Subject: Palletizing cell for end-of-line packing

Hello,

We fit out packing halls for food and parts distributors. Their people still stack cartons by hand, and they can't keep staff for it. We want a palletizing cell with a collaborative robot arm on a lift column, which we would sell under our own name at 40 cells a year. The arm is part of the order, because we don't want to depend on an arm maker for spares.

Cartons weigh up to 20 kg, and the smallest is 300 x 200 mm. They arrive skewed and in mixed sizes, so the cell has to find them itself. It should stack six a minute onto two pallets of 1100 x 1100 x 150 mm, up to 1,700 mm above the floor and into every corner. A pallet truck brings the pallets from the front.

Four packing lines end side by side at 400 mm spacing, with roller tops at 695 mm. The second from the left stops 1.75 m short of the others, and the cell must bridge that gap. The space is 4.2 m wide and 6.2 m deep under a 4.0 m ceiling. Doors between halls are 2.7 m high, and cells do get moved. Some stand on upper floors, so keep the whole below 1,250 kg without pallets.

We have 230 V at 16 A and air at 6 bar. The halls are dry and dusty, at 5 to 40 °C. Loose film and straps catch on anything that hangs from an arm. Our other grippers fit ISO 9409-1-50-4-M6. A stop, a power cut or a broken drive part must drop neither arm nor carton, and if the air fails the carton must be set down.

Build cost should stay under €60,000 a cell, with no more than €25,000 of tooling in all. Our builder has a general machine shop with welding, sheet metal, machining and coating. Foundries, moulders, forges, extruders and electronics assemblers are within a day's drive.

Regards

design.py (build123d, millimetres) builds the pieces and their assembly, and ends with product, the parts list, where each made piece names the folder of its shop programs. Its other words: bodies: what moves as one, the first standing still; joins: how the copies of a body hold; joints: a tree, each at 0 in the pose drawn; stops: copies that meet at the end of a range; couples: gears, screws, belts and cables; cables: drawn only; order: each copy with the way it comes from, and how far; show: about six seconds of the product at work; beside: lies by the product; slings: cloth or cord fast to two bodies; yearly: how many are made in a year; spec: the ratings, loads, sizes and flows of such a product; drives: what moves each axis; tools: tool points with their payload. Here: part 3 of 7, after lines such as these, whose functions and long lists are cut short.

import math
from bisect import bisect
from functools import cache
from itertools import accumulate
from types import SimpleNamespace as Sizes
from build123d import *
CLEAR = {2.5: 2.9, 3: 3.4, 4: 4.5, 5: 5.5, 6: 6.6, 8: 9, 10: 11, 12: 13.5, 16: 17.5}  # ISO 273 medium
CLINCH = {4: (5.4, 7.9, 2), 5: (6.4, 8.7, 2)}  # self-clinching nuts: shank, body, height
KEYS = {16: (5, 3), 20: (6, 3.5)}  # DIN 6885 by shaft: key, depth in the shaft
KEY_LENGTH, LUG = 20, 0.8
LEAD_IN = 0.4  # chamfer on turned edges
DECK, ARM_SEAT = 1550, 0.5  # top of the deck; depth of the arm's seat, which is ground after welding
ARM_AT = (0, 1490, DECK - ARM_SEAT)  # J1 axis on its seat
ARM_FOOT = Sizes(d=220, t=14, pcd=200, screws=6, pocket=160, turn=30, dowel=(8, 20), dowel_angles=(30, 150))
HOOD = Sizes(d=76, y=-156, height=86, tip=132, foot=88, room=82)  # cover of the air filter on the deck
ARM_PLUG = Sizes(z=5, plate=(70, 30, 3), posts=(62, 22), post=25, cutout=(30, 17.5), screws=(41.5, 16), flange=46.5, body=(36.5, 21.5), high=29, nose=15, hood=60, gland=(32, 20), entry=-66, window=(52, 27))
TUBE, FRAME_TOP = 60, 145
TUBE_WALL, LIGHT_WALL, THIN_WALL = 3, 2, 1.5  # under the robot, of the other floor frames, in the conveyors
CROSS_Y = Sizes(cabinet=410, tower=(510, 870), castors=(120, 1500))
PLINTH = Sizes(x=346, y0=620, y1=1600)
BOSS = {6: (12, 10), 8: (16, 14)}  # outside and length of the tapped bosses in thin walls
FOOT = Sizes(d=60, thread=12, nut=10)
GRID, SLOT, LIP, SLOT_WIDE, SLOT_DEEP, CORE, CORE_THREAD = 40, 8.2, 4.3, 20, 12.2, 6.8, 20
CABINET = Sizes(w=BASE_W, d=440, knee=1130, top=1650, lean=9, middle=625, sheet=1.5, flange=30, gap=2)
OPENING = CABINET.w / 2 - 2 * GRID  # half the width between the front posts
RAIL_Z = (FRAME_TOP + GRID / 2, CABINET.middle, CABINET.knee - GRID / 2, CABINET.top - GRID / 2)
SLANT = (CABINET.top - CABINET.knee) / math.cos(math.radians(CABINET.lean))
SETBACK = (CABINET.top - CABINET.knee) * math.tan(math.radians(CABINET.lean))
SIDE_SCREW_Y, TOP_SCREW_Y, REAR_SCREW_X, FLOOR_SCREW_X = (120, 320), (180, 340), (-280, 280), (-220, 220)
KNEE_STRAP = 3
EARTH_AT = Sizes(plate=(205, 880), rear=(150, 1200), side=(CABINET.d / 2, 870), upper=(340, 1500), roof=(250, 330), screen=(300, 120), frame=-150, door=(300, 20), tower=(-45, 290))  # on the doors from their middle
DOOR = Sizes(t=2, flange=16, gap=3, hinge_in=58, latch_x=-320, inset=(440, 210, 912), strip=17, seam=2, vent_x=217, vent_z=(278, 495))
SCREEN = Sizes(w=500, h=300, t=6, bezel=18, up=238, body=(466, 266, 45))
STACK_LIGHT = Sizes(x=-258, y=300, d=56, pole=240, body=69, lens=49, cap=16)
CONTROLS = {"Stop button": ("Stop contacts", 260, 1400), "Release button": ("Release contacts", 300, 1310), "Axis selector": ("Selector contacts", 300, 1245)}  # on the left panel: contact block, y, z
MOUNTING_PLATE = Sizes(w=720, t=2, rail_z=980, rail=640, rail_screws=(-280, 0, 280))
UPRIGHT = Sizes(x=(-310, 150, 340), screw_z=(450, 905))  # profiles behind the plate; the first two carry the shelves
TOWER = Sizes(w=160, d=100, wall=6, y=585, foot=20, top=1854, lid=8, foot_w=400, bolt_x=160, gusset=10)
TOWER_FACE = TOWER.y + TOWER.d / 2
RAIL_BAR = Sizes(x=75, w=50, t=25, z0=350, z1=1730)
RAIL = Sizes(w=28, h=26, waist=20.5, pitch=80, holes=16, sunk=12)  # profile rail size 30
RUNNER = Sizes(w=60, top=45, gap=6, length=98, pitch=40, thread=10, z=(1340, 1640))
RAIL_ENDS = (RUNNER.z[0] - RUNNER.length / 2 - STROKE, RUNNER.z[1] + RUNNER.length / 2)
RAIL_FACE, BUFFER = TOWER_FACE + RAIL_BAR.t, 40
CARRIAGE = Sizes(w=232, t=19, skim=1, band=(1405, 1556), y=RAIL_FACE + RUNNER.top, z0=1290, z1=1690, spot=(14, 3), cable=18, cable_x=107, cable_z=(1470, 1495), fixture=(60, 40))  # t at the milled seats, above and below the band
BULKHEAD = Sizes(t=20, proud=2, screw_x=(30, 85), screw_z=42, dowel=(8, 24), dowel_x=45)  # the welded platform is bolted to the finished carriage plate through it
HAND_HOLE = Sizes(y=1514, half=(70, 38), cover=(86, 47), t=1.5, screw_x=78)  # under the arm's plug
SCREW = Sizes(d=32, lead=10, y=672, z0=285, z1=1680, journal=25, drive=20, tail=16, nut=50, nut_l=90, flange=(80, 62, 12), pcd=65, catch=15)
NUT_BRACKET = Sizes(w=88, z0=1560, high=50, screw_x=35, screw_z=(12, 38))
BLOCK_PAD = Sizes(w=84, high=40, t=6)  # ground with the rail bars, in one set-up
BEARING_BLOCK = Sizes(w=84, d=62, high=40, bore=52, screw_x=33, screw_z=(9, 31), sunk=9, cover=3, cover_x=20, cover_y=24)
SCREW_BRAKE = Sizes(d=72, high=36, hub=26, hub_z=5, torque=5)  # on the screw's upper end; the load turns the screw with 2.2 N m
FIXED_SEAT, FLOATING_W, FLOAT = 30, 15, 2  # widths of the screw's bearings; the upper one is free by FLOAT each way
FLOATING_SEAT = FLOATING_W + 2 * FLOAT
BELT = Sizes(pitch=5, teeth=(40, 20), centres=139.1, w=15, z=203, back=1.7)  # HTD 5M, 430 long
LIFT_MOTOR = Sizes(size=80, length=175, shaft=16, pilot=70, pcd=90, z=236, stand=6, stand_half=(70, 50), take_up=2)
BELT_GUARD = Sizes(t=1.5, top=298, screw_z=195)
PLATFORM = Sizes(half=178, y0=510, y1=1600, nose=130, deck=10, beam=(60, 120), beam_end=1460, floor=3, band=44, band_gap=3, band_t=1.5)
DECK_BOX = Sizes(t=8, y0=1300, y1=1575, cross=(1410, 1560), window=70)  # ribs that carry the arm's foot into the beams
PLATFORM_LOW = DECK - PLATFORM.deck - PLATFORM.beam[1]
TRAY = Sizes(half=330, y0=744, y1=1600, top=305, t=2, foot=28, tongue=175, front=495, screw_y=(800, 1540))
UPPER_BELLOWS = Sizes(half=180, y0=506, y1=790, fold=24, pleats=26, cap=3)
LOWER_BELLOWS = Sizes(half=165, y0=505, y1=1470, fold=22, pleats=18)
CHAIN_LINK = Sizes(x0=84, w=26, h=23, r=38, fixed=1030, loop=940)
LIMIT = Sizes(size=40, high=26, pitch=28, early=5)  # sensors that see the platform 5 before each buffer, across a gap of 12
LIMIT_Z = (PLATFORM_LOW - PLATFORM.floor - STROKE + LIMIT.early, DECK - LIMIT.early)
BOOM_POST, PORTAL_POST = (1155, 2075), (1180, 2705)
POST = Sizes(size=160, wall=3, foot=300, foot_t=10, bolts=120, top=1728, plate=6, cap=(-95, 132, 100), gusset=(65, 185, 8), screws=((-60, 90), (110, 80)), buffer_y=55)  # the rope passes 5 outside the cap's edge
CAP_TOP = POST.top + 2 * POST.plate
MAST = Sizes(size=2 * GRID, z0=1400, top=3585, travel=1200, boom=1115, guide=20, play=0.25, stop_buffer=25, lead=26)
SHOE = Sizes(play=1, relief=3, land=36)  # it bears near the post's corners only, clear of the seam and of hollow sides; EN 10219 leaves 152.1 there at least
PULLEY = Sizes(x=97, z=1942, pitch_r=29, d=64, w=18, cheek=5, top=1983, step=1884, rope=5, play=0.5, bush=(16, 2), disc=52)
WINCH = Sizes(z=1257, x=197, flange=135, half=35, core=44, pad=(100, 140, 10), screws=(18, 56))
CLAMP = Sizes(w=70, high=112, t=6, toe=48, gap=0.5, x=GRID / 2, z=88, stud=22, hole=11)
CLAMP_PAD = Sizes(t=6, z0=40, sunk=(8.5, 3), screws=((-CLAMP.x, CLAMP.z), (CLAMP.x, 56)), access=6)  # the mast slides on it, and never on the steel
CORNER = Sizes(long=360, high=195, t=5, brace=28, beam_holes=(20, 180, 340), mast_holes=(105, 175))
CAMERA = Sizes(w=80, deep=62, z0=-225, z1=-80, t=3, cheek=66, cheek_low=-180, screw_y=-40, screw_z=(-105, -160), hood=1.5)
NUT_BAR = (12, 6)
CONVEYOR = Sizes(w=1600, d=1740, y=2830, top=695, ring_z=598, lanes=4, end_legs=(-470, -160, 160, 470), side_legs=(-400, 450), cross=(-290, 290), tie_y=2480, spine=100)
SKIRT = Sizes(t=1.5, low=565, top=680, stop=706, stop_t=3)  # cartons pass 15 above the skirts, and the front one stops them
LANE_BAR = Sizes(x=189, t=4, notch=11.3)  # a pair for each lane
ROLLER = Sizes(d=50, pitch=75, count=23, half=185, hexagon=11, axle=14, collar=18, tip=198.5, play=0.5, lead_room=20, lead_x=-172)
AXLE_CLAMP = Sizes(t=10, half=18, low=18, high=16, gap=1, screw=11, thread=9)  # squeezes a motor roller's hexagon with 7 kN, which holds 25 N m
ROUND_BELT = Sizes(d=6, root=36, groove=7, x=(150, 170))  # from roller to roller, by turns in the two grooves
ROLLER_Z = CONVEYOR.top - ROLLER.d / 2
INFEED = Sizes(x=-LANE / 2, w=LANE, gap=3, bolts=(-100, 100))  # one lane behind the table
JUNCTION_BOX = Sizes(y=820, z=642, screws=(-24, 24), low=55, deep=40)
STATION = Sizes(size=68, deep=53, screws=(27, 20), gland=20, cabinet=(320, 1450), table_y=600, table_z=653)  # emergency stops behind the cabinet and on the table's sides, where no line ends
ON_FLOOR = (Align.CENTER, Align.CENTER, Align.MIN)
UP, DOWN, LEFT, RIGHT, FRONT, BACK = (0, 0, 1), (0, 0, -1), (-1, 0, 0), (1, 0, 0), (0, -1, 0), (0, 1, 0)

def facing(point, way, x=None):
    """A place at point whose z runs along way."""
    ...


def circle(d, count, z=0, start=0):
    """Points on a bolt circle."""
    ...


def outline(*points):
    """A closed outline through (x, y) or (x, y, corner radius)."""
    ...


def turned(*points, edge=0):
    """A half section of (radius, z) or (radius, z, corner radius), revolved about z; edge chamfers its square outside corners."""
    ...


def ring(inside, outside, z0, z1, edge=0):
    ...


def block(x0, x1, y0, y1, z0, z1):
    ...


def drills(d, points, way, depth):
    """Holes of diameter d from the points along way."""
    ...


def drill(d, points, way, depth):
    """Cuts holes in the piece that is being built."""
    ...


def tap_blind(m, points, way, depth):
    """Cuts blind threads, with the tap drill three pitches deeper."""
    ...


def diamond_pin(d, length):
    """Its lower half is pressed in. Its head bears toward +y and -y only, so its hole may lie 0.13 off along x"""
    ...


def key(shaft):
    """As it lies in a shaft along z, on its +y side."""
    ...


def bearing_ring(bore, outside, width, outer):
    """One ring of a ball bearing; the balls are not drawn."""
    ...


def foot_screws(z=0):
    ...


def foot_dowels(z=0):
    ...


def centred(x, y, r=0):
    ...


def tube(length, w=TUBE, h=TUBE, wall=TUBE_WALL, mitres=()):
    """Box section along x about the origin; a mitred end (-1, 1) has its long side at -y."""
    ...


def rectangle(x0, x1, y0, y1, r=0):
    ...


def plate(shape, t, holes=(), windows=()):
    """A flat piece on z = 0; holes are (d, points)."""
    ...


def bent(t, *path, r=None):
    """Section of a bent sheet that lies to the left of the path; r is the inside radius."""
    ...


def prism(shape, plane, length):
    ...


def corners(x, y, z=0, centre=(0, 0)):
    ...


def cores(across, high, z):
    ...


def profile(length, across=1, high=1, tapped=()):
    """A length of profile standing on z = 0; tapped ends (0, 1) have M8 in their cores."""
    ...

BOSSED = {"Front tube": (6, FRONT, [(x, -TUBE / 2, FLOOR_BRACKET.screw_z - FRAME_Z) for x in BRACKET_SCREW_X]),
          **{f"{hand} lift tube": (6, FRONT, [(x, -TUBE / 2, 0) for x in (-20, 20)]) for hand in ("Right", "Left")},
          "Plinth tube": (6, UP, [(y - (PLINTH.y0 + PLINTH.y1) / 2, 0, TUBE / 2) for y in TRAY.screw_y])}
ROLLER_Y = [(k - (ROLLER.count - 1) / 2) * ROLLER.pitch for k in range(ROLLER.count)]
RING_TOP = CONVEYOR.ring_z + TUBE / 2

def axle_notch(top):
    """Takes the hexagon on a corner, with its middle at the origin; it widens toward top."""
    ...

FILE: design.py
def make_lane_bar():
    """The axles drop into its notches."""
    return plate(rectangle(-CONVEYOR.d / 2, CONVEYOR.d / 2, RING_TOP, SKIRT.top), LANE_BAR.t, windows=[Pos(y, ROLLER_Z) * axle_notch(SKIRT.top - ROLLER_Z) for y in ROLLER_Y])


def axle_screws(y):
    return [(s * AXLE_CLAMP.screw, y, AXLE_CLAMP.t / 2) for s in (-1, 1)]


def axle_jaw(deep):
    c = AXLE_CLAMP
    return plate(rectangle(-c.half, c.half, -deep, -c.gap, 1), c.t, windows=[axle_notch(c.high)])


def make_axle_seat():
    with BuildPart() as seat:
        add(axle_jaw(AXLE_CLAMP.low))
        tap_blind(4, axle_screws(-AXLE_CLAMP.gap), FRONT, AXLE_CLAMP.thread)
    return seat.part


def make_axle_cap():
    with BuildPart() as cap:
        add(axle_jaw(AXLE_CLAMP.high))
        drill(CLEAR[4], axle_screws(0), FRONT, AXLE_CLAMP.high)
    return cap.part


def skirt(length, nuts=()):
    return plate(rectangle(-length / 2, length / 2, SKIRT.low, SKIRT.top), SKIRT.t, [(CLINCH[4][0], nuts)] if nuts else ())


def make_end_skirt():
    half = CONVEYOR.w / 2 + SKIRT.t
    return plate(rectangle(-half, half, SKIRT.low, SKIRT.stop), SKIRT.stop_t)


def station_screws(z=0, centre=(0, 0)):
    return [(centre[0] + s * STATION.screws[0], centre[1] + s * STATION.screws[1], z) for s in (-1, 1)]


STOP_NUTS, BOX_NUTS = (station_screws(0, (s * STATION.table_y, STATION.table_z)) for s in (-1, 1))  # in the table's left and right skirts
BOX_NUTS += [(JUNCTION_BOX.y + dy, JUNCTION_BOX.z, 0) for dy in JUNCTION_BOX.screws]


def make_rear_skirt():
    return skirt(CONVEYOR.w + 2 * SKIRT.t)


def make_infeed_skirt():
    return skirt(INFEED.w + 2 * SKIRT.t)


def make_side_skirt():
    return skirt(CONVEYOR.d)


def make_box_skirt():
    return skirt(CONVEYOR.d, BOX_NUTS)


def make_stop_skirt():
    return skirt(CONVEYOR.d, STOP_NUTS)


def roller_axle(lead_room=0, clamp=0):
    r, shoulder = ROLLER, LANE_BAR.x - ROLLER.play
    with BuildPart() as axle:
        with BuildSketch():
            RegularPolygon(r.hexagon / 2, 6, major_radius=False, rotation=30)
        extrude(amount=r.tip, both=True)
        add(turned((0, clamp - shoulder), (r.collar / 2, clamp - shoulder), (r.collar / 2, lead_room - r.half - 0.1), (r.axle / 2, lead_room - r.half - 0.1), (r.axle / 2, r.half + 0.1), (r.collar / 2, r.half + 0.1), (r.collar / 2, shoulder), (0, shoulder)))
    return axle.part


def roller_shell(lead_room=0):
    """Its bearings are not drawn, and its grooves are drawn square"""
    r, b = ROLLER, ROUND_BELT
    with BuildPart() as shell:
        add(ring(r.axle + 0.2, r.d, lead_room - r.half, r.half))
        add([ring(b.root, r.d + 2, x - b.groove / 2, x + b.groove / 2) for x in b.x], mode=Mode.SUBTRACT)
    return shell.part


def make_roller_axle():
    return roller_axle()


def make_roller():
    return roller_shell()


def make_motor_roller_axle():
    return roller_axle(ROLLER.lead_room, AXLE_CLAMP.t)


def make_motor_roller():
    return roller_shell(ROLLER.lead_room)


def make_round_belt():
    """Stretched by 12%, it passes 70 N and slips beyond that, so that it draws no finger in."""
    r, half = (ROUND_BELT.root + ROUND_BELT.d) / 2, ROLLER.pitch / 2
    with BuildPart() as belt:
        with BuildLine() as path:
            Line((-half, -r), (half, -r))
            CenterArc((half, 0), r, -90, 180)
            Line((half, r), (-half, r))
            CenterArc((-half, 0), r, 90, 180)
        with BuildSketch(Plane(origin=(-half, -r, 0), x_dir=UP, z_dir=RIGHT)):
            Circle(ROUND_BELT.d / 2)
        sweep(path=path.wire())
    return belt.part


def make_junction_box():
    j = JUNCTION_BOX
    with BuildPart() as box:
        extrude(rectangle(-40, 40, -j.low, 35, 5), j.deep)
        drill(CLEAR[4], [(x, 0, 0) for x in j.screws], UP, j.deep)
        drill(8, [(x, 0, 4) for x in j.screws], UP, j.deep)
    return box.part


def make_stop_station():
    half = STATION.size / 2
    with BuildPart() as station:
        extrude(rectangle(-half, half, -half, half, 6), STATION.deep)
        add(drills(20, [(0, half, STATION.deep / 2)], BACK, STATION.gland))
        drill(CLEAR[4], station_screws(), UP, STATION.deep)
        drill(8, station_screws(4), UP, STATION.deep)
    return station.part


def make_stop_station_head():
    z = STATION.deep
    return turned((0, z), (15, z), (15, z + 12), (9, z + 12), (9, z + 20), (20, z + 20), (20, z + 39, 8), (0, z + 39))


# ---------------------------------------------------------------- lift
TOWER_FOOT_TOP = FRAME_TOP + TOWER.foot
TOWER_BOLTS = [(s * TOWER.bolt_x, y) for s in (-1, 1) for y in CROSS_Y.tower]
RAIL_HOLES = [(k - (RAIL.holes - 1) / 2) * RAIL.pitch + sum(RAIL_ENDS) / 2 for k in range(RAIL.holes)]
BUFFER_Z = (RAIL_ENDS[0] - BUFFER / 2, RAIL_ENDS[1] + BUFFER / 2)
BLOCK_Z = (SCREW.z0 - BEARING_BLOCK.high, SCREW.z1 + FLOATING_W + FLOAT - BEARING_BLOCK.high)  # undersides of the fixed and the floating bearing block
CAP_SCREWS = [(x, TOWER.y) for x in (-45, 45)]
MOTOR_Y, KEY_Z = SCREW.y + BELT.centres, BELT.z + 2 + KEY_LENGTH / 2
CHAIN_FRONT = TOWER.y - TOWER.d / 2 + CHAIN_LINK.h / 2
CHAIN_REAR = CHAIN_FRONT + 2 * CHAIN_LINK.r
CHAIN_TAB = (CHAIN_LINK.x0 + CHAIN_LINK.w + 22, CHAIN_REAR)


def block_screws(y, z):
    return [(s * BEARING_BLOCK.screw_x, y, z + dz) for s in (-1, 1) for dz in BEARING_BLOCK.screw_z]


def limit_screws(x):
    return [(x, TOWER.y + s * LIMIT.pitch / 2, z) for z in LIMIT_Z for s in (-1, 1)]


BRAKE_Z = BLOCK_Z[1] + BEARING_BLOCK.high + BEARING_BLOCK.cover
BRAKE_KEY_Z = BRAKE_Z + SCREW_BRAKE.hub_z + KEY_LENGTH / 2 + 1
BOSSED["Tower"] = (8, BACK, [p for z in BLOCK_Z for p in block_screws(TOWER_FACE, z)])
TOWER_WAYS = [((TOWER.w / 2, TOWER.y, CHAIN_LINK.fixed + 90), RIGHT), ((0, TOWER.y - TOWER.d / 2, 240), FRONT)]  # the arm's cables climb inside the tower
TOWER_EARTH = (EARTH_AT.tower[0], TOWER.y - TOWER.d / 2, EARTH_AT.tower[1])


def make_tower():
    length = TOWER.top - TOWER_FOOT_TOP
    with BuildPart() as tower:
        add(facing((0, TOWER.y, TOWER_FOOT_TOP + length / 2), BACK, UP) * tube(length, TOWER.w, TOWER.d, TOWER.wall))
        drill(BOSS[8][0], BOSSED["Tower"][2], FRONT, TOWER.wall)
        drill(5, [TOWER_EARTH], BACK, TOWER.wall)
        drill(5, limit_screws(-TOWER.w / 2), RIGHT, TOWER.wall)
        drill(5, [(TOWER.w / 2, CHAIN_FRONT + 8, CHAIN_LINK.fixed + 15)], LEFT, TOWER.wall)
        for point, way in TOWER_WAYS:
            drill(30, [point], tuple(-Vector(way)), TOWER.wall)
    return tower.part


def make_tower_foot():
    return plate(rectangle(-TOWER.foot_w / 2, TOWER.foot_w / 2, CROSS_Y.tower[0] - TUBE / 2, CROSS_Y.tower[1] + TUBE / 2, 10), TOWER.foot, [(CLEAR[16], TOWER_BOLTS)])


def make_tower_gusset():
    return plate(outline((8, 0), (110, 0), (110, 15), (15, 125), (0, 125), (0, 8)), TOWER.gusset)


def make_tower_lid():
    return plate(rectangle(-TOWER.w / 2, TOWER.w / 2, TOWER.y - TOWER.d / 2, TOWER_FACE, 2 * TOWER.wall), TOWER.lid, [(6, CAP_SCREWS)])


def make_bellows_cap():
    b = UPPER_BELLOWS
    return plate(rectangle(-b.half, b.half, b.y0, b.y1, 3), b.cap, [(CLEAR[6], CAP_SCREWS)])


def make_rail_bar():
    with BuildPart() as bar:
        add(block(RAIL_BAR.z0, RAIL_BAR.z1, -RAIL_BAR.w / 2, RAIL_BAR.w / 2, -RAIL_BAR.t, 0))
        drill(8, [(z, 0, 0) for z in (*RAIL_HOLES, *BUFFER_Z)], DOWN, RAIL_BAR.t)
    return bar.part


def rail_section(play=0):
    w, waist, top = RAIL.w / 2 + play, RAIL.waist / 2 + play, RAIL.h + play
    half = [(w, 0), (w, 7 + play), (waist, 11 + play), (waist, 16 - play), (w, 20 - play), (w, top)]
    return outline(*half, *[(-y, z) for y, z in half[::-1]])


def make_guide_rail():
    with BuildPart() as rail:
        add(prism(rail_section(), Plane.YZ.offset(RAIL_ENDS[0]), RAIL_ENDS[1] - RAIL_ENDS[0]))
        drill(CLEAR[8], [(z, 0, 0) for z in RAIL_HOLES], UP, RAIL.h)
        drill(14, [(z, 0, RAIL.h) for z in RAIL_HOLES], DOWN, RAIL.sunk)
    return rail.part


def make_guide_block():
    with BuildPart() as runner:
        add(block(-RUNNER.length / 2, RUNNER.length / 2, -RUNNER.w / 2, RUNNER.w / 2, RUNNER.gap, RUNNER.top))
        add(prism(rail_section(0.05), Plane.YZ.offset(-RUNNER.length), 2 * RUNNER.length), mode=Mode.SUBTRACT)
        drill(8, corners(RUNNER.pitch / 2, RUNNER.pitch / 2, RUNNER.top), DOWN, RUNNER.thread)
    return runner.part


def make_end_buffer():
    with BuildPart() as buffer:
        add(block(-BUFFER / 2, BUFFER / 2, -22, 22, 0, 30))
        drill(CLEAR[8], [(0, 0, 0)], UP, 30)
        drill(14, [(0, 0, RAIL.h - RAIL.sunk)], UP, 30)
    return buffer.part


def make_block_pad():
    p = BLOCK_PAD
    with BuildPart() as pad:
        Box(p.w, p.high, p.t, align=ON_FLOOR)
        drill(CLEAR[8], [(x, z, 0) for x, _, z in block_screws(0, -BEARING_BLOCK.high / 2)], UP, p.t)
    return pad.part


def bearing_block(seat):
    """About the screw's axis; the seat opens upward."""
    b, back = BEARING_BLOCK, TOWER_FACE + BLOCK_PAD.t - SCREW.y
    with BuildPart() as part:
        add(block(-b.w / 2, b.w / 2, back, back + b.d, 0, b.high))
        drill(b.bore - 6, [(0, 0, 0)], UP, b.high)
        drill(b.bore, [(0, 0, b.high)], DOWN, seat)
        drill(CLEAR[8], block_screws(back, 0), BACK, b.d)
        drill(14, block_screws(back + b.d, 0), FRONT, b.sunk)
        drill(5, cover_screws(0), UP, b.high)
    return part.part


def cover_screws(z):
    return corners(BEARING_BLOCK.cover_x, BEARING_BLOCK.cover_y, z)


def make_fixed_bearing_block():
    return bearing_block(FIXED_SEAT)


def make_floating_bearing_block():
    return bearing_block(FLOATING_SEAT)


def make_bearing_cover():
    return plate(rectangle(-34, 34, -30, 30, 3), BEARING_BLOCK.cover, [(BEARING_BLOCK.bore - 6, [(0, 0)]), (CLEAR[5], cover_screws(0))])


def make_thrust_pair_inner_ring():
    return bearing_ring(SCREW.journal, BEARING_BLOCK.bore, 30, False)


def make_thrust_pair_outer_ring():
    return bearing_ring(SCREW.journal, BEARING_BLOCK.bore, 30, True)


def make_floating_inner_ring():
    return bearing_ring(SCREW.journal, BEARING_BLOCK.bore, FLOATING_W, False)


def make_floating_outer_ring():
    return bearing_ring(SCREW.journal, BEARING_BLOCK.bore, FLOATING_W, True)

def make_ball_screw():
    s = SCREW
    with BuildPart() as screw:
        add(turned((0, BELT.z - 4), (s.drive / 2, BELT.z - 4), (s.drive / 2, s.z0 - 46), (s.journal / 2, s.z0 - 46), (s.journal / 2, s.z0), (s.d / 2, s.z0), (s.d / 2, s.z1), (s.journal / 2, s.z1),
                   (s.journal / 2, s.z1 + 18), (s.tail / 2, s.z1 + 18), (s.tail / 2, BRAKE_KEY_Z + 13), (0, BRAKE_KEY_Z + 13), edge=LEAD_IN))
        add(Pos(0, 0, BRAKE_KEY_Z) * key(s.tail), mode=Mode.SUBTRACT)
        add(Pos(0, 0, KEY_Z) * key(s.drive), mode=Mode.SUBTRACT)
    return screw.part


def make_screw_brake():
    """Springs close it; it holds the platform whatever becomes of belt or motor."""
    b = SCREW_BRAKE
    with BuildPart() as brake:
        add(turned((b.hub / 2 + 0.1, 0), (b.d / 2, 0), (b.d / 2, b.high), (b.hub / 2 + 0.1, b.high), edge=LEAD_IN))
        drill(CLEAR[5], cover_screws(0), UP, b.high)
    return brake.part


def make_screw_brake_hub():
    b, (size, depth) = SCREW_BRAKE, KEYS[SCREW.tail]
    with BuildPart() as hub:
        add(ring(SCREW.tail, b.hub, b.hub_z, b.hub_z + KEY_LENGTH + 2, LEAD_IN))
        add(block(-size / 2, size / 2, 0, SCREW.tail / 2 + size - depth + 0.3, 0, b.high), mode=Mode.SUBTRACT)
    return hub.part


def nut_screws(z):
    return circle(SCREW.pcd, 4, z, 45)


def make_ball_nut():
    d, flats, t = SCREW.flange
    with BuildPart() as nut:
        with BuildSketch():
            Circle(d / 2)
            Rectangle(d, flats, mode=Mode.INTERSECT)
        extrude(amount=-t)
        Cylinder(SCREW.nut / 2 - 0.02, SCREW.nut_l - t, align=ON_FLOOR)
        drill(SCREW.d + 0.2, [(0, 0, -t)], UP, SCREW.nut_l)
        drill(CLEAR[8], nut_screws(0), DOWN, t)
    return nut.part


def make_safety_nut():
    """Its thread runs free in the screw's, and carries the platform if the ball nut breaks; it is drawn plain."""
    d, flats, _ = SCREW.flange
    with BuildSketch() as shape:
        Circle(d / 2)
        Rectangle(d, flats, mode=Mode.INTERSECT)
    return plate(shape.sketch, SCREW.catch, [(SCREW.d + 0.2, [(0, 0)]), (CLEAR[8], nut_screws(0))])


def bracket_screws(y, z=0):
    return [(s * NUT_BRACKET.screw_x, y, z + dz) for s in (-1, 1) for dz in NUT_BRACKET.screw_z]


def make_ball_nut_bracket():
    b, face = NUT_BRACKET, CARRIAGE.y - SCREW.y
    with BuildPart() as bracket:
        add(block(-b.w / 2, b.w / 2, -face, face, 0, b.high))
        drill(SCREW.nut, [(0, 0, 0)], UP, b.high)
        drill(8, nut_screws(0), UP, b.high)
        tap_blind(8, bracket_screws(face), FRONT, 18.5)
    return bracket.part


def make_lock_nut():
    return ring(SCREW.journal, 38, -12, 0, 1)


def pulley_radius(teeth):
    return teeth * BELT.pitch / (2 * math.pi) - 0.57


def timing_pulley(teeth, bore):
    """HTD 5M; a key carries the torque, and the set screw in its hub holds it along the shaft."""
    r = pulley_radius(teeth)
    with BuildPart() as pulley:
        with BuildSketch(Plane.XY.offset(-1)):
            Circle(r)
            with PolarLocations(r - 0.6, teeth):
                Circle(1.55, mode=Mode.SUBTRACT)
        extrude(amount=BELT.w + 2)
        add(ring(0, bore + 14, BELT.w + 1, BELT.w + 13))
        add([ring(0, 2 * r + 6, z, z + 1) for z in (-2, BELT.w + 1)])
        drill(bore, [(0, 0, -2)], UP, BELT.w + 20)
        size, depth = KEYS[bore]
        add(block(-size / 2, size / 2, 0, bore / 2 + size - depth + 0.3, -2, BELT.w + 13), mode=Mode.SUBTRACT)
        drill(5, [(0, 0, BELT.w + 8)], RIGHT, bore)
    return pulley.part


def make_screw_pulley():
    return timing_pulley(BELT.teeth[0], SCREW.drive)


def make_motor_pulley():
    return timing_pulley(BELT.teeth[1], LIFT_MOTOR.shaft)


def make_timing_belt():
    """Its teeth are left off"""
    big, small = (pulley_radius(n) for n in BELT.teeth)
    lean = (big - small) / BELT.centres

    def loop(more):
        a, b = [((r + more) * math.sqrt(1 - lean * lean), y + (r + more) * lean) for r, y in ((big, 0), (small, BELT.centres))]
        with BuildSketch() as sketch:
            with BuildLine():
                Line(a, b)
                ThreePointArc(b, (0, BELT.centres + small + more), (-b[0], b[1]))
                Line((-b[0], b[1]), (-a[0], a[1]))
                ThreePointArc((-a[0], a[1]), (0, -big - more), a)
            make_face()
        return sketch.sketch

    return plate(loop(BELT.back), BELT.w, windows=[loop(0)])


def motor_screws(z):
    return circle(LIFT_MOTOR.pcd, 4, z, 45)


def make_lift_motor():
    m = LIFT_MOTOR
    with BuildPart() as motor:
        extrude(rectangle(-m.size / 2, m.size / 2, -m.size / 2, m.size / 2, 5), m.length)
        with Locations(*motor_screws(10)):
            Box(20, 20, m.length, align=ON_FLOOR, mode=Mode.SUBTRACT)
        add(ring(0, m.pilot - 0.1, -3, 0))
        add(block(-14, 14, m.size / 2, m.size / 2 + 22, m.length - 70, m.length - 10))  # power and encoder plugs
        drill(CLEAR[6], motor_screws(0), UP, 10)
        drill(m.shaft + 0.2, [(0, 0, -3)], UP, 60)
    return motor.part


def make_lift_motor_shaft():
    with BuildPart() as shaft:
        add(ring(0, LIFT_MOTOR.shaft, BELT.z - 3 - LIFT_MOTOR.z, 56.9, LEAD_IN))
        add(Pos(0, 0, KEY_Z - LIFT_MOTOR.z) * key(LIFT_MOTOR.shaft), mode=Mode.SUBTRACT)
    return shaft.part


def make_motor_stand():
    high, (x, y) = LIFT_MOTOR.z - TOWER_FOOT_TOP, LIFT_MOTOR.stand_half
    with BuildPart() as stand:
        add(prism(bent(LIFT_MOTOR.stand, (x, -high), (x, 0), (-x, 0), (-x, -high), r=8), Plane.XZ.offset(-y), 2 * y))
        drill(6, [(-x, dy, z - LIFT_MOTOR.z) for _, dy, z in guard_screws(0, 0)], RIGHT, 2 * x)
        with BuildSketch():  # the motor slides back to tighten the belt
            SlotCenterToCenter(2 * LIFT_MOTOR.take_up, LIFT_MOTOR.pilot + 0.5, rotation=90)
            with Locations(*motor_screws(0)):
                SlotCenterToCenter(2 * LIFT_MOTOR.take_up, CLEAR[6], rotation=90)
        extrude(amount=-LIFT_MOTOR.stand, mode=Mode.SUBTRACT)
    return stand.part


def guard_screws(x, y):
    return [(x, y + dy, BELT_GUARD.screw_z) for dy in (-30, 30)]


def belt_guard(hand):
    """One half: it wraps the motor stand and reaches forward to the tower."""
    g, (x, y) = BELT_GUARD, LIFT_MOTOR.stand_half
    front, rear, low = TOWER_FACE + 1, MOTOR_Y + y + 2, TOWER_FOOT_TOP + 1
    with BuildPart() as guard:
        add(prism(bent(g.t, *[(hand, rear), (hand * x, rear), (hand * x, front)][::hand]), Plane.XY.offset(low), g.top - low))
        add(block(-x - g.t, x + g.t, MOTOR_Y - y, rear + g.t, LIFT_MOTOR.z, g.top), mode=Mode.SUBTRACT)  # the motor's leads pass over it
        drill(CLEAR[6], guard_screws(hand * x, MOTOR_Y), (hand, 0, 0), g.t)
    return guard.part


def make_right_belt_guard():
    return belt_guard(1)


def make_left_belt_guard():
    return belt_guard(-1)


def make_limit_switch():
    with BuildPart() as switch:
        extrude(rectangle(-LIMIT.size / 2, LIMIT.size / 2, -LIMIT.size / 2, LIMIT.size / 2, 3), LIMIT.high)
        drill(CLEAR[5], [(0, s * LIMIT.pitch / 2, 0) for s in (-1, 1)], UP, LIMIT.high)
        drill(9, [(0, s * LIMIT.pitch / 2, LIMIT.high) for s in (-1, 1)], DOWN, 7)
    return switch.part


def make_drag_chain():
    c = CHAIN_LINK
    top = PLATFORM_LOW - PLATFORM.floor
    with BuildPart() as chain:
        add(prism(bent(c.h, (CHAIN_FRONT - c.h / 2, c.fixed), (CHAIN_FRONT - c.h / 2, c.loop - c.r), (CHAIN_REAR + c.h / 2, c.loop - c.r), (CHAIN_REAR + c.h / 2, top), r=c.r - c.h / 2 - 0.5), Plane.YZ.offset(c.x0), c.w))
        add(prism(bent(c.h - 5, (CHAIN_FRONT - c.h / 2 + 2.5, c.fixed), (CHAIN_FRONT - c.h / 2 + 2.5, c.loop - c.r + 2.5), (CHAIN_REAR + c.h / 2 - 2.5, c.loop - c.r + 2.5), (CHAIN_REAR + c.h / 2 - 2.5, top), r=c.r - c.h / 2 + 2),
                  Plane.YZ.offset(c.x0 + 2.5), c.w - 5), mode=Mode.SUBTRACT)
        add(block(TOWER.w / 2, c.x0 + 1, CHAIN_FRONT, CHAIN_FRONT + 15, c.fixed - 10, c.fixed + 25))  # end brackets
        add(block(c.x0 + c.w - 1, CHAIN_TAB[0] + 10, CHAIN_REAR - 10, CHAIN_REAR + 10, top - 5, top))
        drill(CLEAR[5], [(TOWER.w / 2, CHAIN_FRONT + 8, c.fixed + 15)], RIGHT, 5)
        drill(CLEAR[5], [(*CHAIN_TAB, top)], DOWN, 5)
    return chain.part


def runner_screws(y):
    return [(s * RAIL_BAR.x + dx, y, z + dz) for s in (-1, 1) for z in RUNNER.z for dx, dz, _ in corners(RUNNER.pitch / 2, RUNNER.pitch / 2)]


def fixture_holes():
    """For the screws that hold the carriage plate while its seats are milled"""
    return [(x, sum(CARRIAGE.band) / 2 + z) for x, z, _ in corners(*CARRIAGE.fixture)]


BULKHEAD_Y, BULKHEAD_Z, BETWEEN_BEAMS = CARRIAGE.y + CARRIAGE.t, PLATFORM_LOW + PLATFORM.beam[1] / 2, PLATFORM.half - PLATFORM.beam[0]


def in_elevation(points):
    return [(x, z) for x, _, z in points]


def bulkhead_screws(y):
    return [(x, y, z) for reach in BULKHEAD.screw_x for x, z, _ in corners(reach, BULKHEAD.screw_z, centre=(0, BULKHEAD_Z))]


def carriage_dowels(y):
    return [(s * BULKHEAD.dowel_x, y, BULKHEAD_Z) for s in (-1, 1)]


def cable_notch():
    c, r = CARRIAGE, CARRIAGE.cable / 2
    return rectangle(c.cable_x - r, PLATFORM.half, c.cable_z[0] - r, c.cable_z[1] + r, r)


def carriage_blank():
    c, screws = CARRIAGE, in_elevation(runner_screws(0) + bracket_screws(0, NUT_BRACKET.z0)) + fixture_holes()
    return plate(rectangle(-c.w / 2, c.w / 2, c.z0, c.z1, 4), c.t + c.skim, [(CLEAR[8], screws), (10, in_elevation(bulkhead_screws(0))), (BULKHEAD.dowel[0], in_elevation(carriage_dowels(0)))], [cable_notch()])


def make_carriage_plate():
    """Nothing is welded to it, so its seats stay in one plane. From their spot faces the blocks' screws enter 9 of the 10 deep threads."""
    c = CARRIAGE
    with BuildPart() as carriage:
        add(carriage_blank())
        drill(c.spot[0], in_elevation(runner_screws(0)), UP, c.spot[1])
        for z0, z1 in ((c.z0, c.band[0]), (c.band[1], c.z1)):  # seats of the guide blocks and the nut's bracket
            add(block(-c.w / 2, c.w / 2, z0, z1, c.t, c.t + c.skim), mode=Mode.SUBTRACT)
    return carriage.part


def make_bulkhead():
    """It is bolted flat to the welding jig while beams, deck and floor are welded to it."""
    shape = rectangle(-BETWEEN_BEAMS, BETWEEN_BEAMS, PLATFORM_LOW, DECK - PLATFORM.deck)
    return plate(shape, BULKHEAD.t, [(CLEAR[10], in_elevation(bulkhead_screws(0))), (BULKHEAD.dowel[0], in_elevation(carriage_dowels(0)))], [cable_notch()])


def make_carriage_dowel():
    return ring(0, BULKHEAD.dowel[0], 0, BULKHEAD.dowel[1], LEAD_IN)


def make_carriage_diamond_pin():
    return diamond_pin(*BULKHEAD.dowel)


def platform_outline():
    p = PLATFORM
    return outline((-p.half, p.y0), (p.half, p.y0), (p.half, p.y1, p.nose), (-p.half, p.y1, p.nose))


def tower_window():
    return rectangle(-BETWEEN_BEAMS, BETWEEN_BEAMS, PLATFORM.y0 + 18, BULKHEAD_Y + BULKHEAD.proud)


def on_deck(points):
    return [(ARM_AT[0] + p[0], ARM_AT[1] + p[1]) for p in points]


def hood_screws(z=0):
    return [(x, y + HOOD.y, z) for x, y, _ in circle(HOOD.d - 6, 2)]


DECK_SEAT_Y = ARM_AT[1] - ARM_FOOT.d / 2 - 1


def make_deck():
    p = PLATFORM
    on_foot = lambda points: on_deck([tuple((Rot(0, 0, ARM_FOOT.turn) * Pos(q)).position) for q in points])
    with BuildPart() as deck:
        add(plate(platform_outline(), p.deck, [(10, on_foot(foot_screws())), (ARM_FOOT.dowel[0], on_foot(foot_dowels())), (CLEAR[4], on_deck(hood_screws())), (40, on_deck([(0, HOOD.y)]))],
                  [tower_window(), Pos(*ARM_AT[:2]) * centred(*ARM_PLUG.window, 6)]))
        add(block(-p.half, p.half, DECK_SEAT_Y, p.y1, p.deck - ARM_SEAT, p.deck), mode=Mode.SUBTRACT)
    return deck.part


def make_deck_rib():
    b = DECK_BOX
    return plate(rectangle(b.y0, b.y1, PLATFORM_LOW, DECK - PLATFORM.deck), b.t)


def make_deck_cross_rib():
    half, high = BETWEEN_BEAMS - DECK_BOX.t, PLATFORM.beam[1]
    return plate(rectangle(-half, half, PLATFORM_LOW, PLATFORM_LOW + high), DECK_BOX.t, [(DECK_BOX.window, [(0, PLATFORM_LOW + high / 2)])])


def hand_hole_screws(z=0):
    return [(s * HAND_HOLE.screw_x, HAND_HOLE.y, z) for s in (-1, 1)]


def make_platform_floor():
    return plate(platform_outline(), PLATFORM.floor, [(CLINCH[5][0], [CHAIN_TAB]), (4, hand_hole_screws())], [tower_window(), rectangle(-95, 95, 800, 1420, 20), Pos(0, HAND_HOLE.y) * centred(*HAND_HOLE.half, 8)])


def make_hand_hole_cover():
    return plate(Pos(0, HAND_HOLE.y) * centred(*HAND_HOLE.cover, 8), HAND_HOLE.t, [(CLEAR[4], hand_hole_screws())])


def make_platform_beam():
    with BuildPart() as beam:
        add(tube(PLATFORM.beam_end - PLATFORM.y0, *PLATFORM.beam))
        middle = (PLATFORM.y0 + PLATFORM.beam_end) / 2
        drill(12, [(CHAIN_TAB[1] - middle, PLATFORM.half - PLATFORM.beam[0] / 2 - CHAIN_TAB[0], -PLATFORM.beam[1] / 2)], UP, TUBE_WALL)  # clears the nut of the chain's screw
    return beam.part


def make_platform_band():
    p = PLATFORM
    x, y = p.half + p.band_t, p.y1 + p.band_t
    return prism(bent(p.band_t, (x, p.y0), (x, y), (-x, y), (-x, p.y0), r=p.nose), Plane.XY, p.band)


def make_platform_front():
    return plate(rectangle(-PLATFORM.half, PLATFORM.half, PLATFORM_LOW, DECK), PLATFORM.band_t)


def tray_screws(z):
    return [(s * PLINTH.x, y, z) for s in (-1, 1) for y in TRAY.screw_y]


def make_tray():
    t, low, b = TRAY, FRAME_TOP + TUBE, LOWER_BELLOWS
    with BuildPart() as tray:
        add(prism(bent(t.t, (t.half + t.foot, low + t.t), (t.half, low + t.t), (t.half, t.top), (-t.half, t.top), (-t.half, low + t.t), (-t.half - t.foot, low + t.t)), Plane.XZ.offset(-t.y1), t.y1 - t.y0))
        add(block(-t.tongue, t.tongue, t.front, t.y0, t.top - t.t, t.top))
        add(prism(rectangle(b.fold + 5 - b.half, b.half - b.fold - 5, b.y0 + b.fold + 3, 900, 10), Plane.XY.offset(t.top - t.t), t.t), mode=Mode.SUBTRACT)
        drill(CLEAR[6], tray_screws(low), UP, t.t)
    return tray.part


def bellows(b, z0, z1):
    """A pleated sleeve that ends on a valley at each end."""
    def pleated(inset):
        rise = (z1 - z0) / (2 * b.pleats)
        folds = [(inset + b.fold * (k % 2 == 0), z0 + k * rise) for k in range(2 * b.pleats + 1)]
        return Solid.make_loft([Wire.make_polygon([(d - b.half, b.y0 + d, z), (b.half - d, b.y0 + d, z), (b.half - d, b.y1 - d, z), (d - b.half, b.y1 - d, z)]) for d, z in folds], ruled=True)

    with BuildPart() as sleeve:
        add(pleated(0))
        add(pleated(1.5), mode=Mode.SUBTRACT)
        for z in (z0, z1 - 1.5):  # end frames
            add(Pos(0, 0, z) * plate(rectangle(5 - b.half, b.half - 5, b.y0 + 5, b.y1 - 5), 1.5, windows=[rectangle(b.fold - b.half, b.half - b.fold, b.y0 + b.fold, b.y1 - b.fold)]))
    return sleeve.part


def make_lower_bellows():
    return bellows(LOWER_BELLOWS, TRAY.top, PLATFORM_LOW - PLATFORM.floor)


def make_upper_bellows():
    return bellows(UPPER_BELLOWS, DECK, TOWER.top + TOWER.lid)


# ---------------------------------------------------------------- camera masts; a post's own +x points away from the cell
POST_FOOT_TOP = FRAME_TOP + POST.foot_t
POST_INSIDE = POST.size / 2 - POST.wall
ROPE_IN, ROPE_OUT = PULLEY.x - PULLEY.pitch_r, PULLEY.x + PULLEY.pitch_r
CAP_BOLTS = [(x, s * y) for x, y in POST.screws for s in (-1, 1)]
GUIDE_SCREWS = [(-58, -58), (-58, 58), (58, -58), (58, 58)]
BUFFER_SPOTS = [(0, s * POST.buffer_y) for s in (-1, 1)]  # each side of the camera's lead
MAST_LENGTH = MAST.top - MAST.size - MAST.z0
STOP_SCREW_Z = MAST.z0 + FOOT.thread / 2


def make_post():
    length = POST.top - POST_FOOT_TOP
    with BuildPart() as post:
        add(facing((0, 0, POST_FOOT_TOP + length / 2), BACK, UP) * tube(length, POST.size, POST.size, POST.wall))
        drill(CLEAR[FOOT.thread], [(-POST.size / 2, 0, STOP_SCREW_Z)], RIGHT, POST.wall)
    return post.part


def make_post_foot():
    half = POST.foot / 2
    return plate(rectangle(-half, half, -half, half, 10), POST.foot_t, [(CLEAR[16], corners(POST.bolts, POST.bolts)), (8, BUFFER_SPOTS), (20, [(0, 0)])])


def make_post_gusset():
    wide, high, t = POST.gusset
    return plate(outline((6, 0), (wide, 0), (wide, 0.55 * high, 60), (18, high), (0, high), (0, 6)), t)


def cap_outline():
    return rectangle(POST.cap[0], POST.cap[1], -POST.cap[2], POST.cap[2], 6)


def make_post_collar():
    return plate(cap_outline(), POST.plate, [(6, CAP_BOLTS)], [rectangle(-POST_INSIDE, POST_INSIDE, -POST_INSIDE, POST_INSIDE, POST.wall)])


def make_post_cap():
    half = MAST.size / 2 + 2
    return plate(cap_outline(), POST.plate, [(CLEAR[6], CAP_BOLTS), (6, GUIDE_SCREWS), (10, [(ROPE_IN, 0)])], [rectangle(-half, half, -half, half, 3)])


def guide_outline():
    half = POST_INSIDE - SHOE.relief
    return rectangle(-half, half, -half, half, 8)


def make_mast_guide():
    half = MAST.size / 2 + MAST.play
    return plate(guide_outline(), MAST.guide, [(CLEAR[6], GUIDE_SCREWS)], [rectangle(-half, half, -half, half, 2), rectangle(ROPE_IN - 6, POST_INSIDE + 1, -6, 6)])


def make_mast_shoe():
    half = POST_INSIDE - SHOE.play
    with BuildSketch() as shape:
        add(rectangle(-half, half, -half, half, 8))
        with PolarLocations(half, 4):
            Rectangle(2 * (SHOE.relief - SHOE.play), 2 * (half - SHOE.land), mode=Mode.SUBTRACT)
    return plate(shape.sketch, MAST.guide, [(CLEAR[8], cores(2, 2, 0)), (MAST.lead, [(0, 0)])], [rectangle(ROPE_IN - 3, POST_INSIDE + 1, -3, 3)])  # the rope's ferrule hooks under the slot


def make_stop_buffer():
    return turned((0, -10), (4, -10), (4, 0), (15, 0), (15, MAST.stop_buffer), (0, MAST.stop_buffer))


def make_pulley_cheek():
    p = PULLEY
    return plate(outline((p.x - 25, CAP_TOP), (POST.cap[1], CAP_TOP), (POST.cap[1], p.step, 10), (p.x + 25, p.step), (p.x + 25, p.top, 10), (p.x - 25, p.top, 10)), p.cheek, [(10.5, [(p.x, p.z)])])


def make_rope_pulley():
    p, root, bore = PULLEY, PULLEY.pitch_r - PULLEY.rope / 2, PULLEY.bush[0] / 2 + 0.2
    return turned((bore, -p.w / 2), (p.d / 2, -p.w / 2), (p.d / 2, -3), (root, -3), (root, 3), (p.d / 2, 3), (p.d / 2, p.w / 2), (bore, p.w / 2), edge=LEAD_IN)


def make_pulley_bush():
    """The bolt clamps the cheeks on it, and the pulley stays free."""
    outside, wall = PULLEY.bush
    return ring(outside - 2 * wall, outside, -PULLEY.w / 2 - PULLEY.play, PULLEY.w / 2 + PULLEY.play)


def make_pulley_disc():
    return ring(CLEAR[10], PULLEY.disc, 0, PULLEY.cheek)


def make_clamp_bracket():
    with BuildPart() as bracket:
        add(prism(bent(CLAMP.t, (-CLAMP.toe, 0), (0, 0), (0, CLAMP.high), r=8), Plane.YZ.offset(-CLAMP.w / 2), CLAMP.w))
        drill(CLAMP.hole, [(CLAMP.x, 0, CLAMP.z)], FRONT, CLAMP.t)  # the lever's stud floats in it, and follows the mast's slot
        drill(4, pad_screws(0), FRONT, CLAMP.t)
        drill(CLAMP_PAD.access, [driver_way()], FRONT, CLAMP.t)
    return bracket.part


def pad_screws(y):
    return [(x, y, z) for x, z in CLAMP_PAD.screws]


def driver_way():
    """The driver reaches the screws of the opposite pad through this hole and the lever's."""
    x, _, z = pad_screws(0)[1]
    return -x, 0, z


def make_clamp_pad():
    """Its back is at y = 0."""
    with BuildPart() as pad:
        add(prism(rectangle(-CLAMP.w / 2, CLAMP.w / 2, CLAMP_PAD.z0, CLAMP.high, 3), Plane.XZ.offset(-CLAMP_PAD.t), CLAMP_PAD.t))
        drill(CLAMP.hole, [(CLAMP.x, 0, CLAMP.z)], BACK, CLAMP_PAD.t)
        drill(CLEAR[4], pad_screws(0), BACK, CLAMP_PAD.t)
        drill(CLAMP_PAD.access, [driver_way()], BACK, CLAMP_PAD.t)
        drill(CLAMP_PAD.sunk[0], pad_screws(CLAMP_PAD.t), FRONT, CLAMP_PAD.sunk[1])
    return pad.part


def make_clamp_lever():
    """Its shoulder is at z = 0; it draws a nut in the mast's slot against the bracket."""
    with BuildPart() as lever:
        add(turned((0, -CLAMP.stud), (4, -CLAMP.stud), (4, 0), (9, 0), (9, 30, 3), (0, 30)))
        add(prism(outline((-7, 0), (7, 0), (4, -66, 3), (-4, -66, 3)), Plane.XY.offset(19), 9))
    return lever.part


def winch_screws(z=0):
    return corners(*WINCH.screws, z)


def make_winch_pad():
    w, h, t = WINCH.pad
    return plate(rectangle(-w / 2, w / 2, -h / 2, h / 2, 5), t, [(8, winch_screws())])


WINCH_OUT = WINCH.x - POST.size / 2 - WINCH.pad[2]  # drum's axis over the pad; the drum turns about x


def make_winch_frame():
    w, h, _ = WINCH.pad
    with BuildPart() as frame:
        extrude(rectangle(-w / 2, w / 2, -h / 2, h / 2, 5), 5)
        for x in (-WINCH.half - 6, WINCH.half + 1):
            add(prism(outline((-38, 5), (38, 5), (24, WINCH_OUT + 22, 15), (-24, WINCH_OUT + 22, 15)), Plane.YZ.offset(x), 5))
        add(block(-WINCH.half - 46, -WINCH.half - 6, -42, 32, WINCH_OUT - 62, WINCH_OUT + 14))  # worm gear
        add(drills(14, [(-WINCH.half - 26, -22, WINCH_OUT + 14)], UP, 16))  # stub for the loose crank
        drill(16.2, [(-WINCH.half - 20, 0, WINCH_OUT)], RIGHT, 2 * WINCH.half + 30)
        drill(CLEAR[8], winch_screws(), UP, 5)
    return frame.part


def make_winch_drum():
    w, r = WINCH.half, WINCH.flange / 2
    return turned((0, -w - 19.9), (8, -w - 19.9), (8, -w), (r, -w), (r, 4 - w), (WINCH.core / 2, 4 - w), (WINCH.core / 2, w - 4), (r, w - 4), (r, w), (8, w), (8, w + 6), (0, w + 6))


def make_mast():
    return profile(MAST_LENGTH, 2, 2, (0,))


def make_boom():
    with BuildPart() as boom:
        add(profile(MAST.boom, 2, 2, (1,)))
        drill(12, [(0, -GRID, GRID)], BACK, 5)  # the camera's lead goes down the mast
    return boom.part


def make_crossbeam():
    length = 2 * PORTAL_POST[0] + MAST.size
    with BuildPart() as beam:
        add(profile(length, 2, 2))
        drill(12, [(0, -GRID, GRID)], BACK, 5)
        drill(12, [(GRID, 0, length / 2)], LEFT, 5)
    return beam.part


def make_profile_cap():
    with BuildPart() as cap:
        extrude(rectangle(-GRID, GRID, -GRID, GRID, 3), 3)
        add(drills(CORE + 0.1, cores(2, 2, 0), DOWN, 10))  # ribbed pegs, drawn plain
    return cap.part


def corner_holes():
    """From the outer top corner: along the beam, and up."""
    rows = (GRID / 2, 3 * GRID / 2)
    return [(s, -z) for z in rows for s in CORNER.beam_holes] + [(s, -z) for s in rows for z in CORNER.mast_holes]


def make_corner_plate():
    c, m = CORNER, MAST.size
    slope = (c.high - m) / (c.long - 20 - m)
    drop = c.brace * math.hypot(1, slope)
    window = outline((m + 6, -m - 6, 5), (c.long - 20 - (drop + 6) / slope, -m - 6, 3), (m + 6, drop + 6 * slope - c.high, 5))
    return plate(outline((0, 0, 6), (c.long, 0, 4), (c.long, -m, 4), (c.long - 20, -m), (m, -c.high), (0, -c.high, 4)), c.t, [(CLEAR[6], corner_holes())], [window])


def nut_bar(holes):
    with BuildPart() as bar:
        add(block(holes[0] - 12, holes[-1] + 12, -NUT_BAR[0] / 2, NUT_BAR[0] / 2, -NUT_BAR[1], 0))
        drill(6, [(s, 0, 0) for s in holes], DOWN, NUT_BAR[1])
    return bar.part


def make_long_nut_bar():
    return nut_bar(CORNER.beam_holes)


def make_short_nut_bar():
    return nut_bar(CORNER.mast_holes)


# The camera's pieces stand about the middle of the beam's top edge; the camera looks down, in front of it at -y.
def camera_screws(x):
    return [(x, CAMERA.screw_y, z) for z in CAMERA.screw_z]


def camera_bracket_screws(y):
    return [(x, y, z - GRID) for x, z, _ in cores(2, 2, 0)]


def make_camera_bracket():
    c, half = CAMERA, CAMERA.w / 2 + CAMERA.t
    with BuildPart() as bracket:
        add(prism(bent(c.t, (half, -c.cheek), (half, 0), (-half, 0), (-half, -c.cheek)), Plane.XY.offset(c.cheek_low), -c.cheek_low))
        fillet(bracket.edges().filter_by(Axis.X).group_by(Axis.Y)[0].group_by(Axis.Z)[-1], 30)
        drill(CLEAR[8], camera_bracket_screws(0), FRONT, c.t)
        drill(12, [(0, 0, -GRID)], FRONT, c.t)
        drill(CLEAR[4], camera_screws(-half), RIGHT, 2 * half)
    return bracket.part


def make_camera():
    c, back = CAMERA, -CAMERA.cheek - 10 + CAMERA.deep
    with BuildPart() as camera:
        add(block(-c.w / 2, c.w / 2, back - c.deep, back, c.z0, c.z1))
        fillet(camera.edges().filter_by(Axis.Z), 5)
        for x, way in ((-c.w / 2, RIGHT), (c.w / 2, LEFT)):
            drill(4, camera_screws(x), way, 8)
        drill(18, [(x, back - c.deep / 2, c.z0) for x in (-25, 0, 25)], UP, 2)  # two lenses and the projector
        add(block(-32, 32, back - c.deep, back - c.deep + 2, c.z0 + 22, c.z0 + 28), mode=Mode.SUBTRACT)  # cooling slit
    return camera.part


def make_camera_hood():
    c, t = CAMERA, CAMERA.hood
    half, front = c.w / 2 + c.t + t, -c.cheek - 10 - 2 - t
    with BuildPart() as hood:
        add(prism(bent(t, (-half, c.screw_y + 12), (-half, front), (half, front), (half, c.screw_y + 12), r=3), Plane.XY.offset(c.z0 + 32), c.z1 - c.z0 - 24))
        drill(CLEAR[4], camera_screws(-half), RIGHT, 2 * half)
    return hood.part


# ---------------------------------------------------------------- cabinet
POST_X, SIDE_X, REAR_Y = OPENING + GRID, CABINET.w / 2 - GRID / 2, CABINET.d - GRID / 2
SLANT_AT = Pos(0, 0, CABINET.knee) * Rot(-CABINET.lean, 0, 0)  # z runs up the leaning front, whose face is y = 0
TOP_RAIL_START = SETBACK + GRID / math.cos(math.radians(CABINET.lean))
PLATE_FACE = CABINET.d - GRID - MOUNTING_PLATE.t
DOOR_Z = {"Lower": (RAIL_Z[0] + GRID / 2 + DOOR.gap, RAIL_Z[1] - GRID / 2 - DOOR.gap), "Upper": (RAIL_Z[1] + GRID / 2 + DOOR.gap, RAIL_Z[2] - GRID / 2 - DOOR.gap)}
SCREEN_PANEL_SCREWS, STRAP_SCREW = (90, 430), 45
FRAME_EARTH = (EARTH_AT.frame, CABINET.d - GRID, RAIL_Z[3])
KEY_HOLE = 7  # lets a key reach the screw in the rail's core


def make_front_post():
    with BuildPart() as post:
        add(profile(CABINET.knee - FRAME_TOP, 2, 1))
        drill(KEY_HOLE, [(-GRID, 0, z - FRAME_TOP) for z in RAIL_Z[:3]], RIGHT, 2 * GRID)
        drill(KEY_HOLE, [(GRID / 2, -GRID / 2, z - FRAME_TOP) for z in (RAIL_Z[0], RAIL_Z[2])], BACK, GRID)
    return post.part


def make_leaning_post():
    with BuildPart() as post:
        add(Pos(0, GRID / 2, -20) * profile(SLANT + 60, 2, 1))
        for z, keep in ((0, Keep.TOP), (SLANT, Keep.BOTTOM)):
            split(bisect_by=Plane(origin=(0, 0, z), z_dir=(0, -math.sin(math.radians(CABINET.lean)), math.cos(math.radians(CABINET.lean)))), keep=keep)
        drill(2 * KEY_HOLE, [(x, 0, SLANT - 22) for x in (-GRID / 2, GRID / 2)], BACK, GRID)
    return post.part


def make_rear_post():
    with BuildPart() as post:
        add(profile(CABINET.top - FRAME_TOP))
        heights = [z - FRAME_TOP for z in (RAIL_Z[0], *RAIL_Z[2:])]
        drill(KEY_HOLE, [(-GRID / 2, 0, z) for z in heights], RIGHT, GRID)
        drill(KEY_HOLE, [(0, -GRID / 2, z) for z in heights], BACK, GRID)
    return post.part


def make_front_rail():
    return profile(2 * OPENING, tapped=(0, 1))


def make_rear_rail():
    with BuildPart() as rail:
        add(profile(CABINET.w - 2 * GRID, tapped=(0, 1)))
        drill(KEY_HOLE, [(0, -GRID / 2, x + CABINET.w / 2 - GRID) for x in UPRIGHT.x], BACK, GRID)
    return rail.part


def make_upright():
    return profile(RAIL_Z[2] - RAIL_Z[0] - GRID, tapped=(0, 1))


def make_side_rail():
    return profile(CABINET.d - 2 * GRID, tapped=(0, 1))


def make_top_rail():
    length = CABINET.d - GRID - TOP_RAIL_START
    with BuildPart() as rail:
        add(profile(length + 10, tapped=(0,)))
        split(bisect_by=Plane(origin=(0, GRID / 2, length), z_dir=(0, math.sin(math.radians(CABINET.lean)), math.cos(math.radians(CABINET.lean)))), keep=Keep.BOTTOM)
    return rail.part


def make_knee_strap():
    lean, t = math.radians(CABINET.lean), KNEE_STRAP
    kink = GRID * (1 / math.cos(lean) - 1) / math.tan(lean)  # where the posts' rear faces meet, below the knee
    with BuildPart() as strap:
        add(prism(bent(t, (GRID + 70 * math.sin(lean), 70 * math.cos(lean) - kink), (GRID, -kink), (GRID, -90), r=20), Plane.YZ.offset(-15), 30))
        drill(CLEAR[6], [(0, GRID, -STRAP_SCREW - 20)], BACK, t)
        add(Rot(-CABINET.lean, 0, 0) * drills(CLEAR[6], [(0, GRID - 1, STRAP_SCREW)], BACK, t + 2)[0], mode=Mode.SUBTRACT)
    return strap.part


def side_panel(z0, z1, screws, lean=0, hand=1):
    """Its face is x = 0, with a flange on the rail below and above; a leaning one is cut along the screen's posts."""
    c, y0, y1 = CABINET, GRID + CABINET.gap, CABINET.d - GRID - CABINET.gap
    path = [(-hand * c.flange, z0), (0, z0), (0, z1), (-hand * c.flange, z1)][::hand]
    with BuildPart() as panel:
        add(prism(bent(c.sheet, *path), Plane.XZ.offset(-y1), y1 - y0))
        if lean:
            top = y0 + 1 + (z1 - z0) * math.tan(math.radians(lean))
            add(prism(outline((0, z0 - 1), (y0 + 2, z0 - 1), (y0 + 2, z0 + 6), (top, z1 - 6), (top, z1 + 1), (0, z1 + 1)), Plane.YZ.offset(-40), 80), mode=Mode.SUBTRACT)
        for z, way, places in zip((z0, z1), (UP, DOWN), screws):
            drill(CLEAR[6], [(-hand * GRID / 2, y, z) for y in places], way, c.sheet)
    return panel.part


def make_lower_side_panel():
    with BuildPart() as panel:
        add(side_panel(RAIL_Z[0] + GRID / 2, RAIL_Z[2] - GRID / 2, (SIDE_SCREW_Y, SIDE_SCREW_Y)))
        drill(5, [(0, *EARTH_AT.side)], LEFT, CABINET.sheet)
    return panel.part


def make_upper_right_panel():
    with BuildPart() as panel:
        add(side_panel(CABINET.knee, CABINET.top - GRID, (SIDE_SCREW_Y, TOP_SCREW_Y), CABINET.lean))
        drill(5, [(0, *EARTH_AT.upper)], LEFT, CABINET.sheet)
    return panel.part


def make_upper_left_panel():
    with BuildPart() as panel:
        add(side_panel(CABINET.knee, CABINET.top - GRID, (SIDE_SCREW_Y, TOP_SCREW_Y), CABINET.lean, -1))
        drill(22.5, [(0, y, z) for _, y, z in CONTROLS.values()], RIGHT, CABINET.sheet)
        drill(5, [(0, *EARTH_AT.upper)], RIGHT, CABINET.sheet)
    return panel.part


def screen_screws(y):
    return [(x, y, z) for x, z, _ in corners(SCREEN.w / 2 - 8, SCREEN.h / 2 - 30, centre=(0, SCREEN.up))]

def make_screen_panel():
    c, (w, h, _) = CABINET, SCREEN.body
    with BuildPart() as panel:
        add(prism(bent(c.sheet, (-OPENING, c.flange), (-OPENING, 0), (OPENING, 0), (OPENING, c.flange)), Plane.XY.offset(6), SLANT - 7))
        add(prism(rectangle(-w / 2 - 1, w / 2 + 1, SCREEN.up - h / 2 - 1, SCREEN.up + h / 2 + 1, 2), Plane.XZ.offset(-c.sheet), c.sheet), mode=Mode.SUBTRACT)
        drill(CLEAR[4], screen_screws(0), BACK, c.sheet)
        drill(5, [(EARTH_AT.screen[0], 0, EARTH_AT.screen[1])], BACK, c.sheet)
        drill(CLEAR[6], [(-OPENING, GRID / 2, z) for z in SCREEN_PANEL_SCREWS], RIGHT, 2 * OPENING)
    return panel.part


def make_touch_screen():
    s, (w, h, deep) = SCREEN, SCREEN.body
    with BuildPart() as screen:
        add(prism(rectangle(-s.w / 2, s.w / 2, s.up - s.h / 2, s.up + s.h / 2, 16), Plane.XZ, s.t))
        add(block(-w / 2, w / 2, 0, deep, s.up - h / 2, s.up + h / 2))
        add(screen_pane(1.5), mode=Mode.SUBTRACT)
        drill(4, screen_screws(0), FRONT, s.t - 1)
    return screen.part


def screen_pane(room=0):
    s, edge = SCREEN, SCREEN.bezel - room
    return prism(rectangle(edge - s.w / 2, s.w / 2 - edge, s.up - s.h / 2 + edge, s.up + s.h / 2 - edge, 4 + room), Plane.XZ.offset(s.t - 2), 2)


def make_screen_glass():
    return screen_pane()


def light_screws(z):
    return [(x + STACK_LIGHT.x, y + STACK_LIGHT.y, z) for x, y, _ in circle(48, 3)]


def roof_screws(z):
    return [(s * SIDE_X, y, z) for s in (-1, 1) for y in TOP_SCREW_Y]


def make_roof():
    return plate(rectangle(-CABINET.w / 2, CABINET.w / 2, SETBACK, CABINET.d, 3), CABINET.sheet, [(CLEAR[6], roof_screws(0)), (CLEAR[4], light_screws(0)), (12, [(STACK_LIGHT.x, STACK_LIGHT.y)]), (5, [EARTH_AT.roof])])
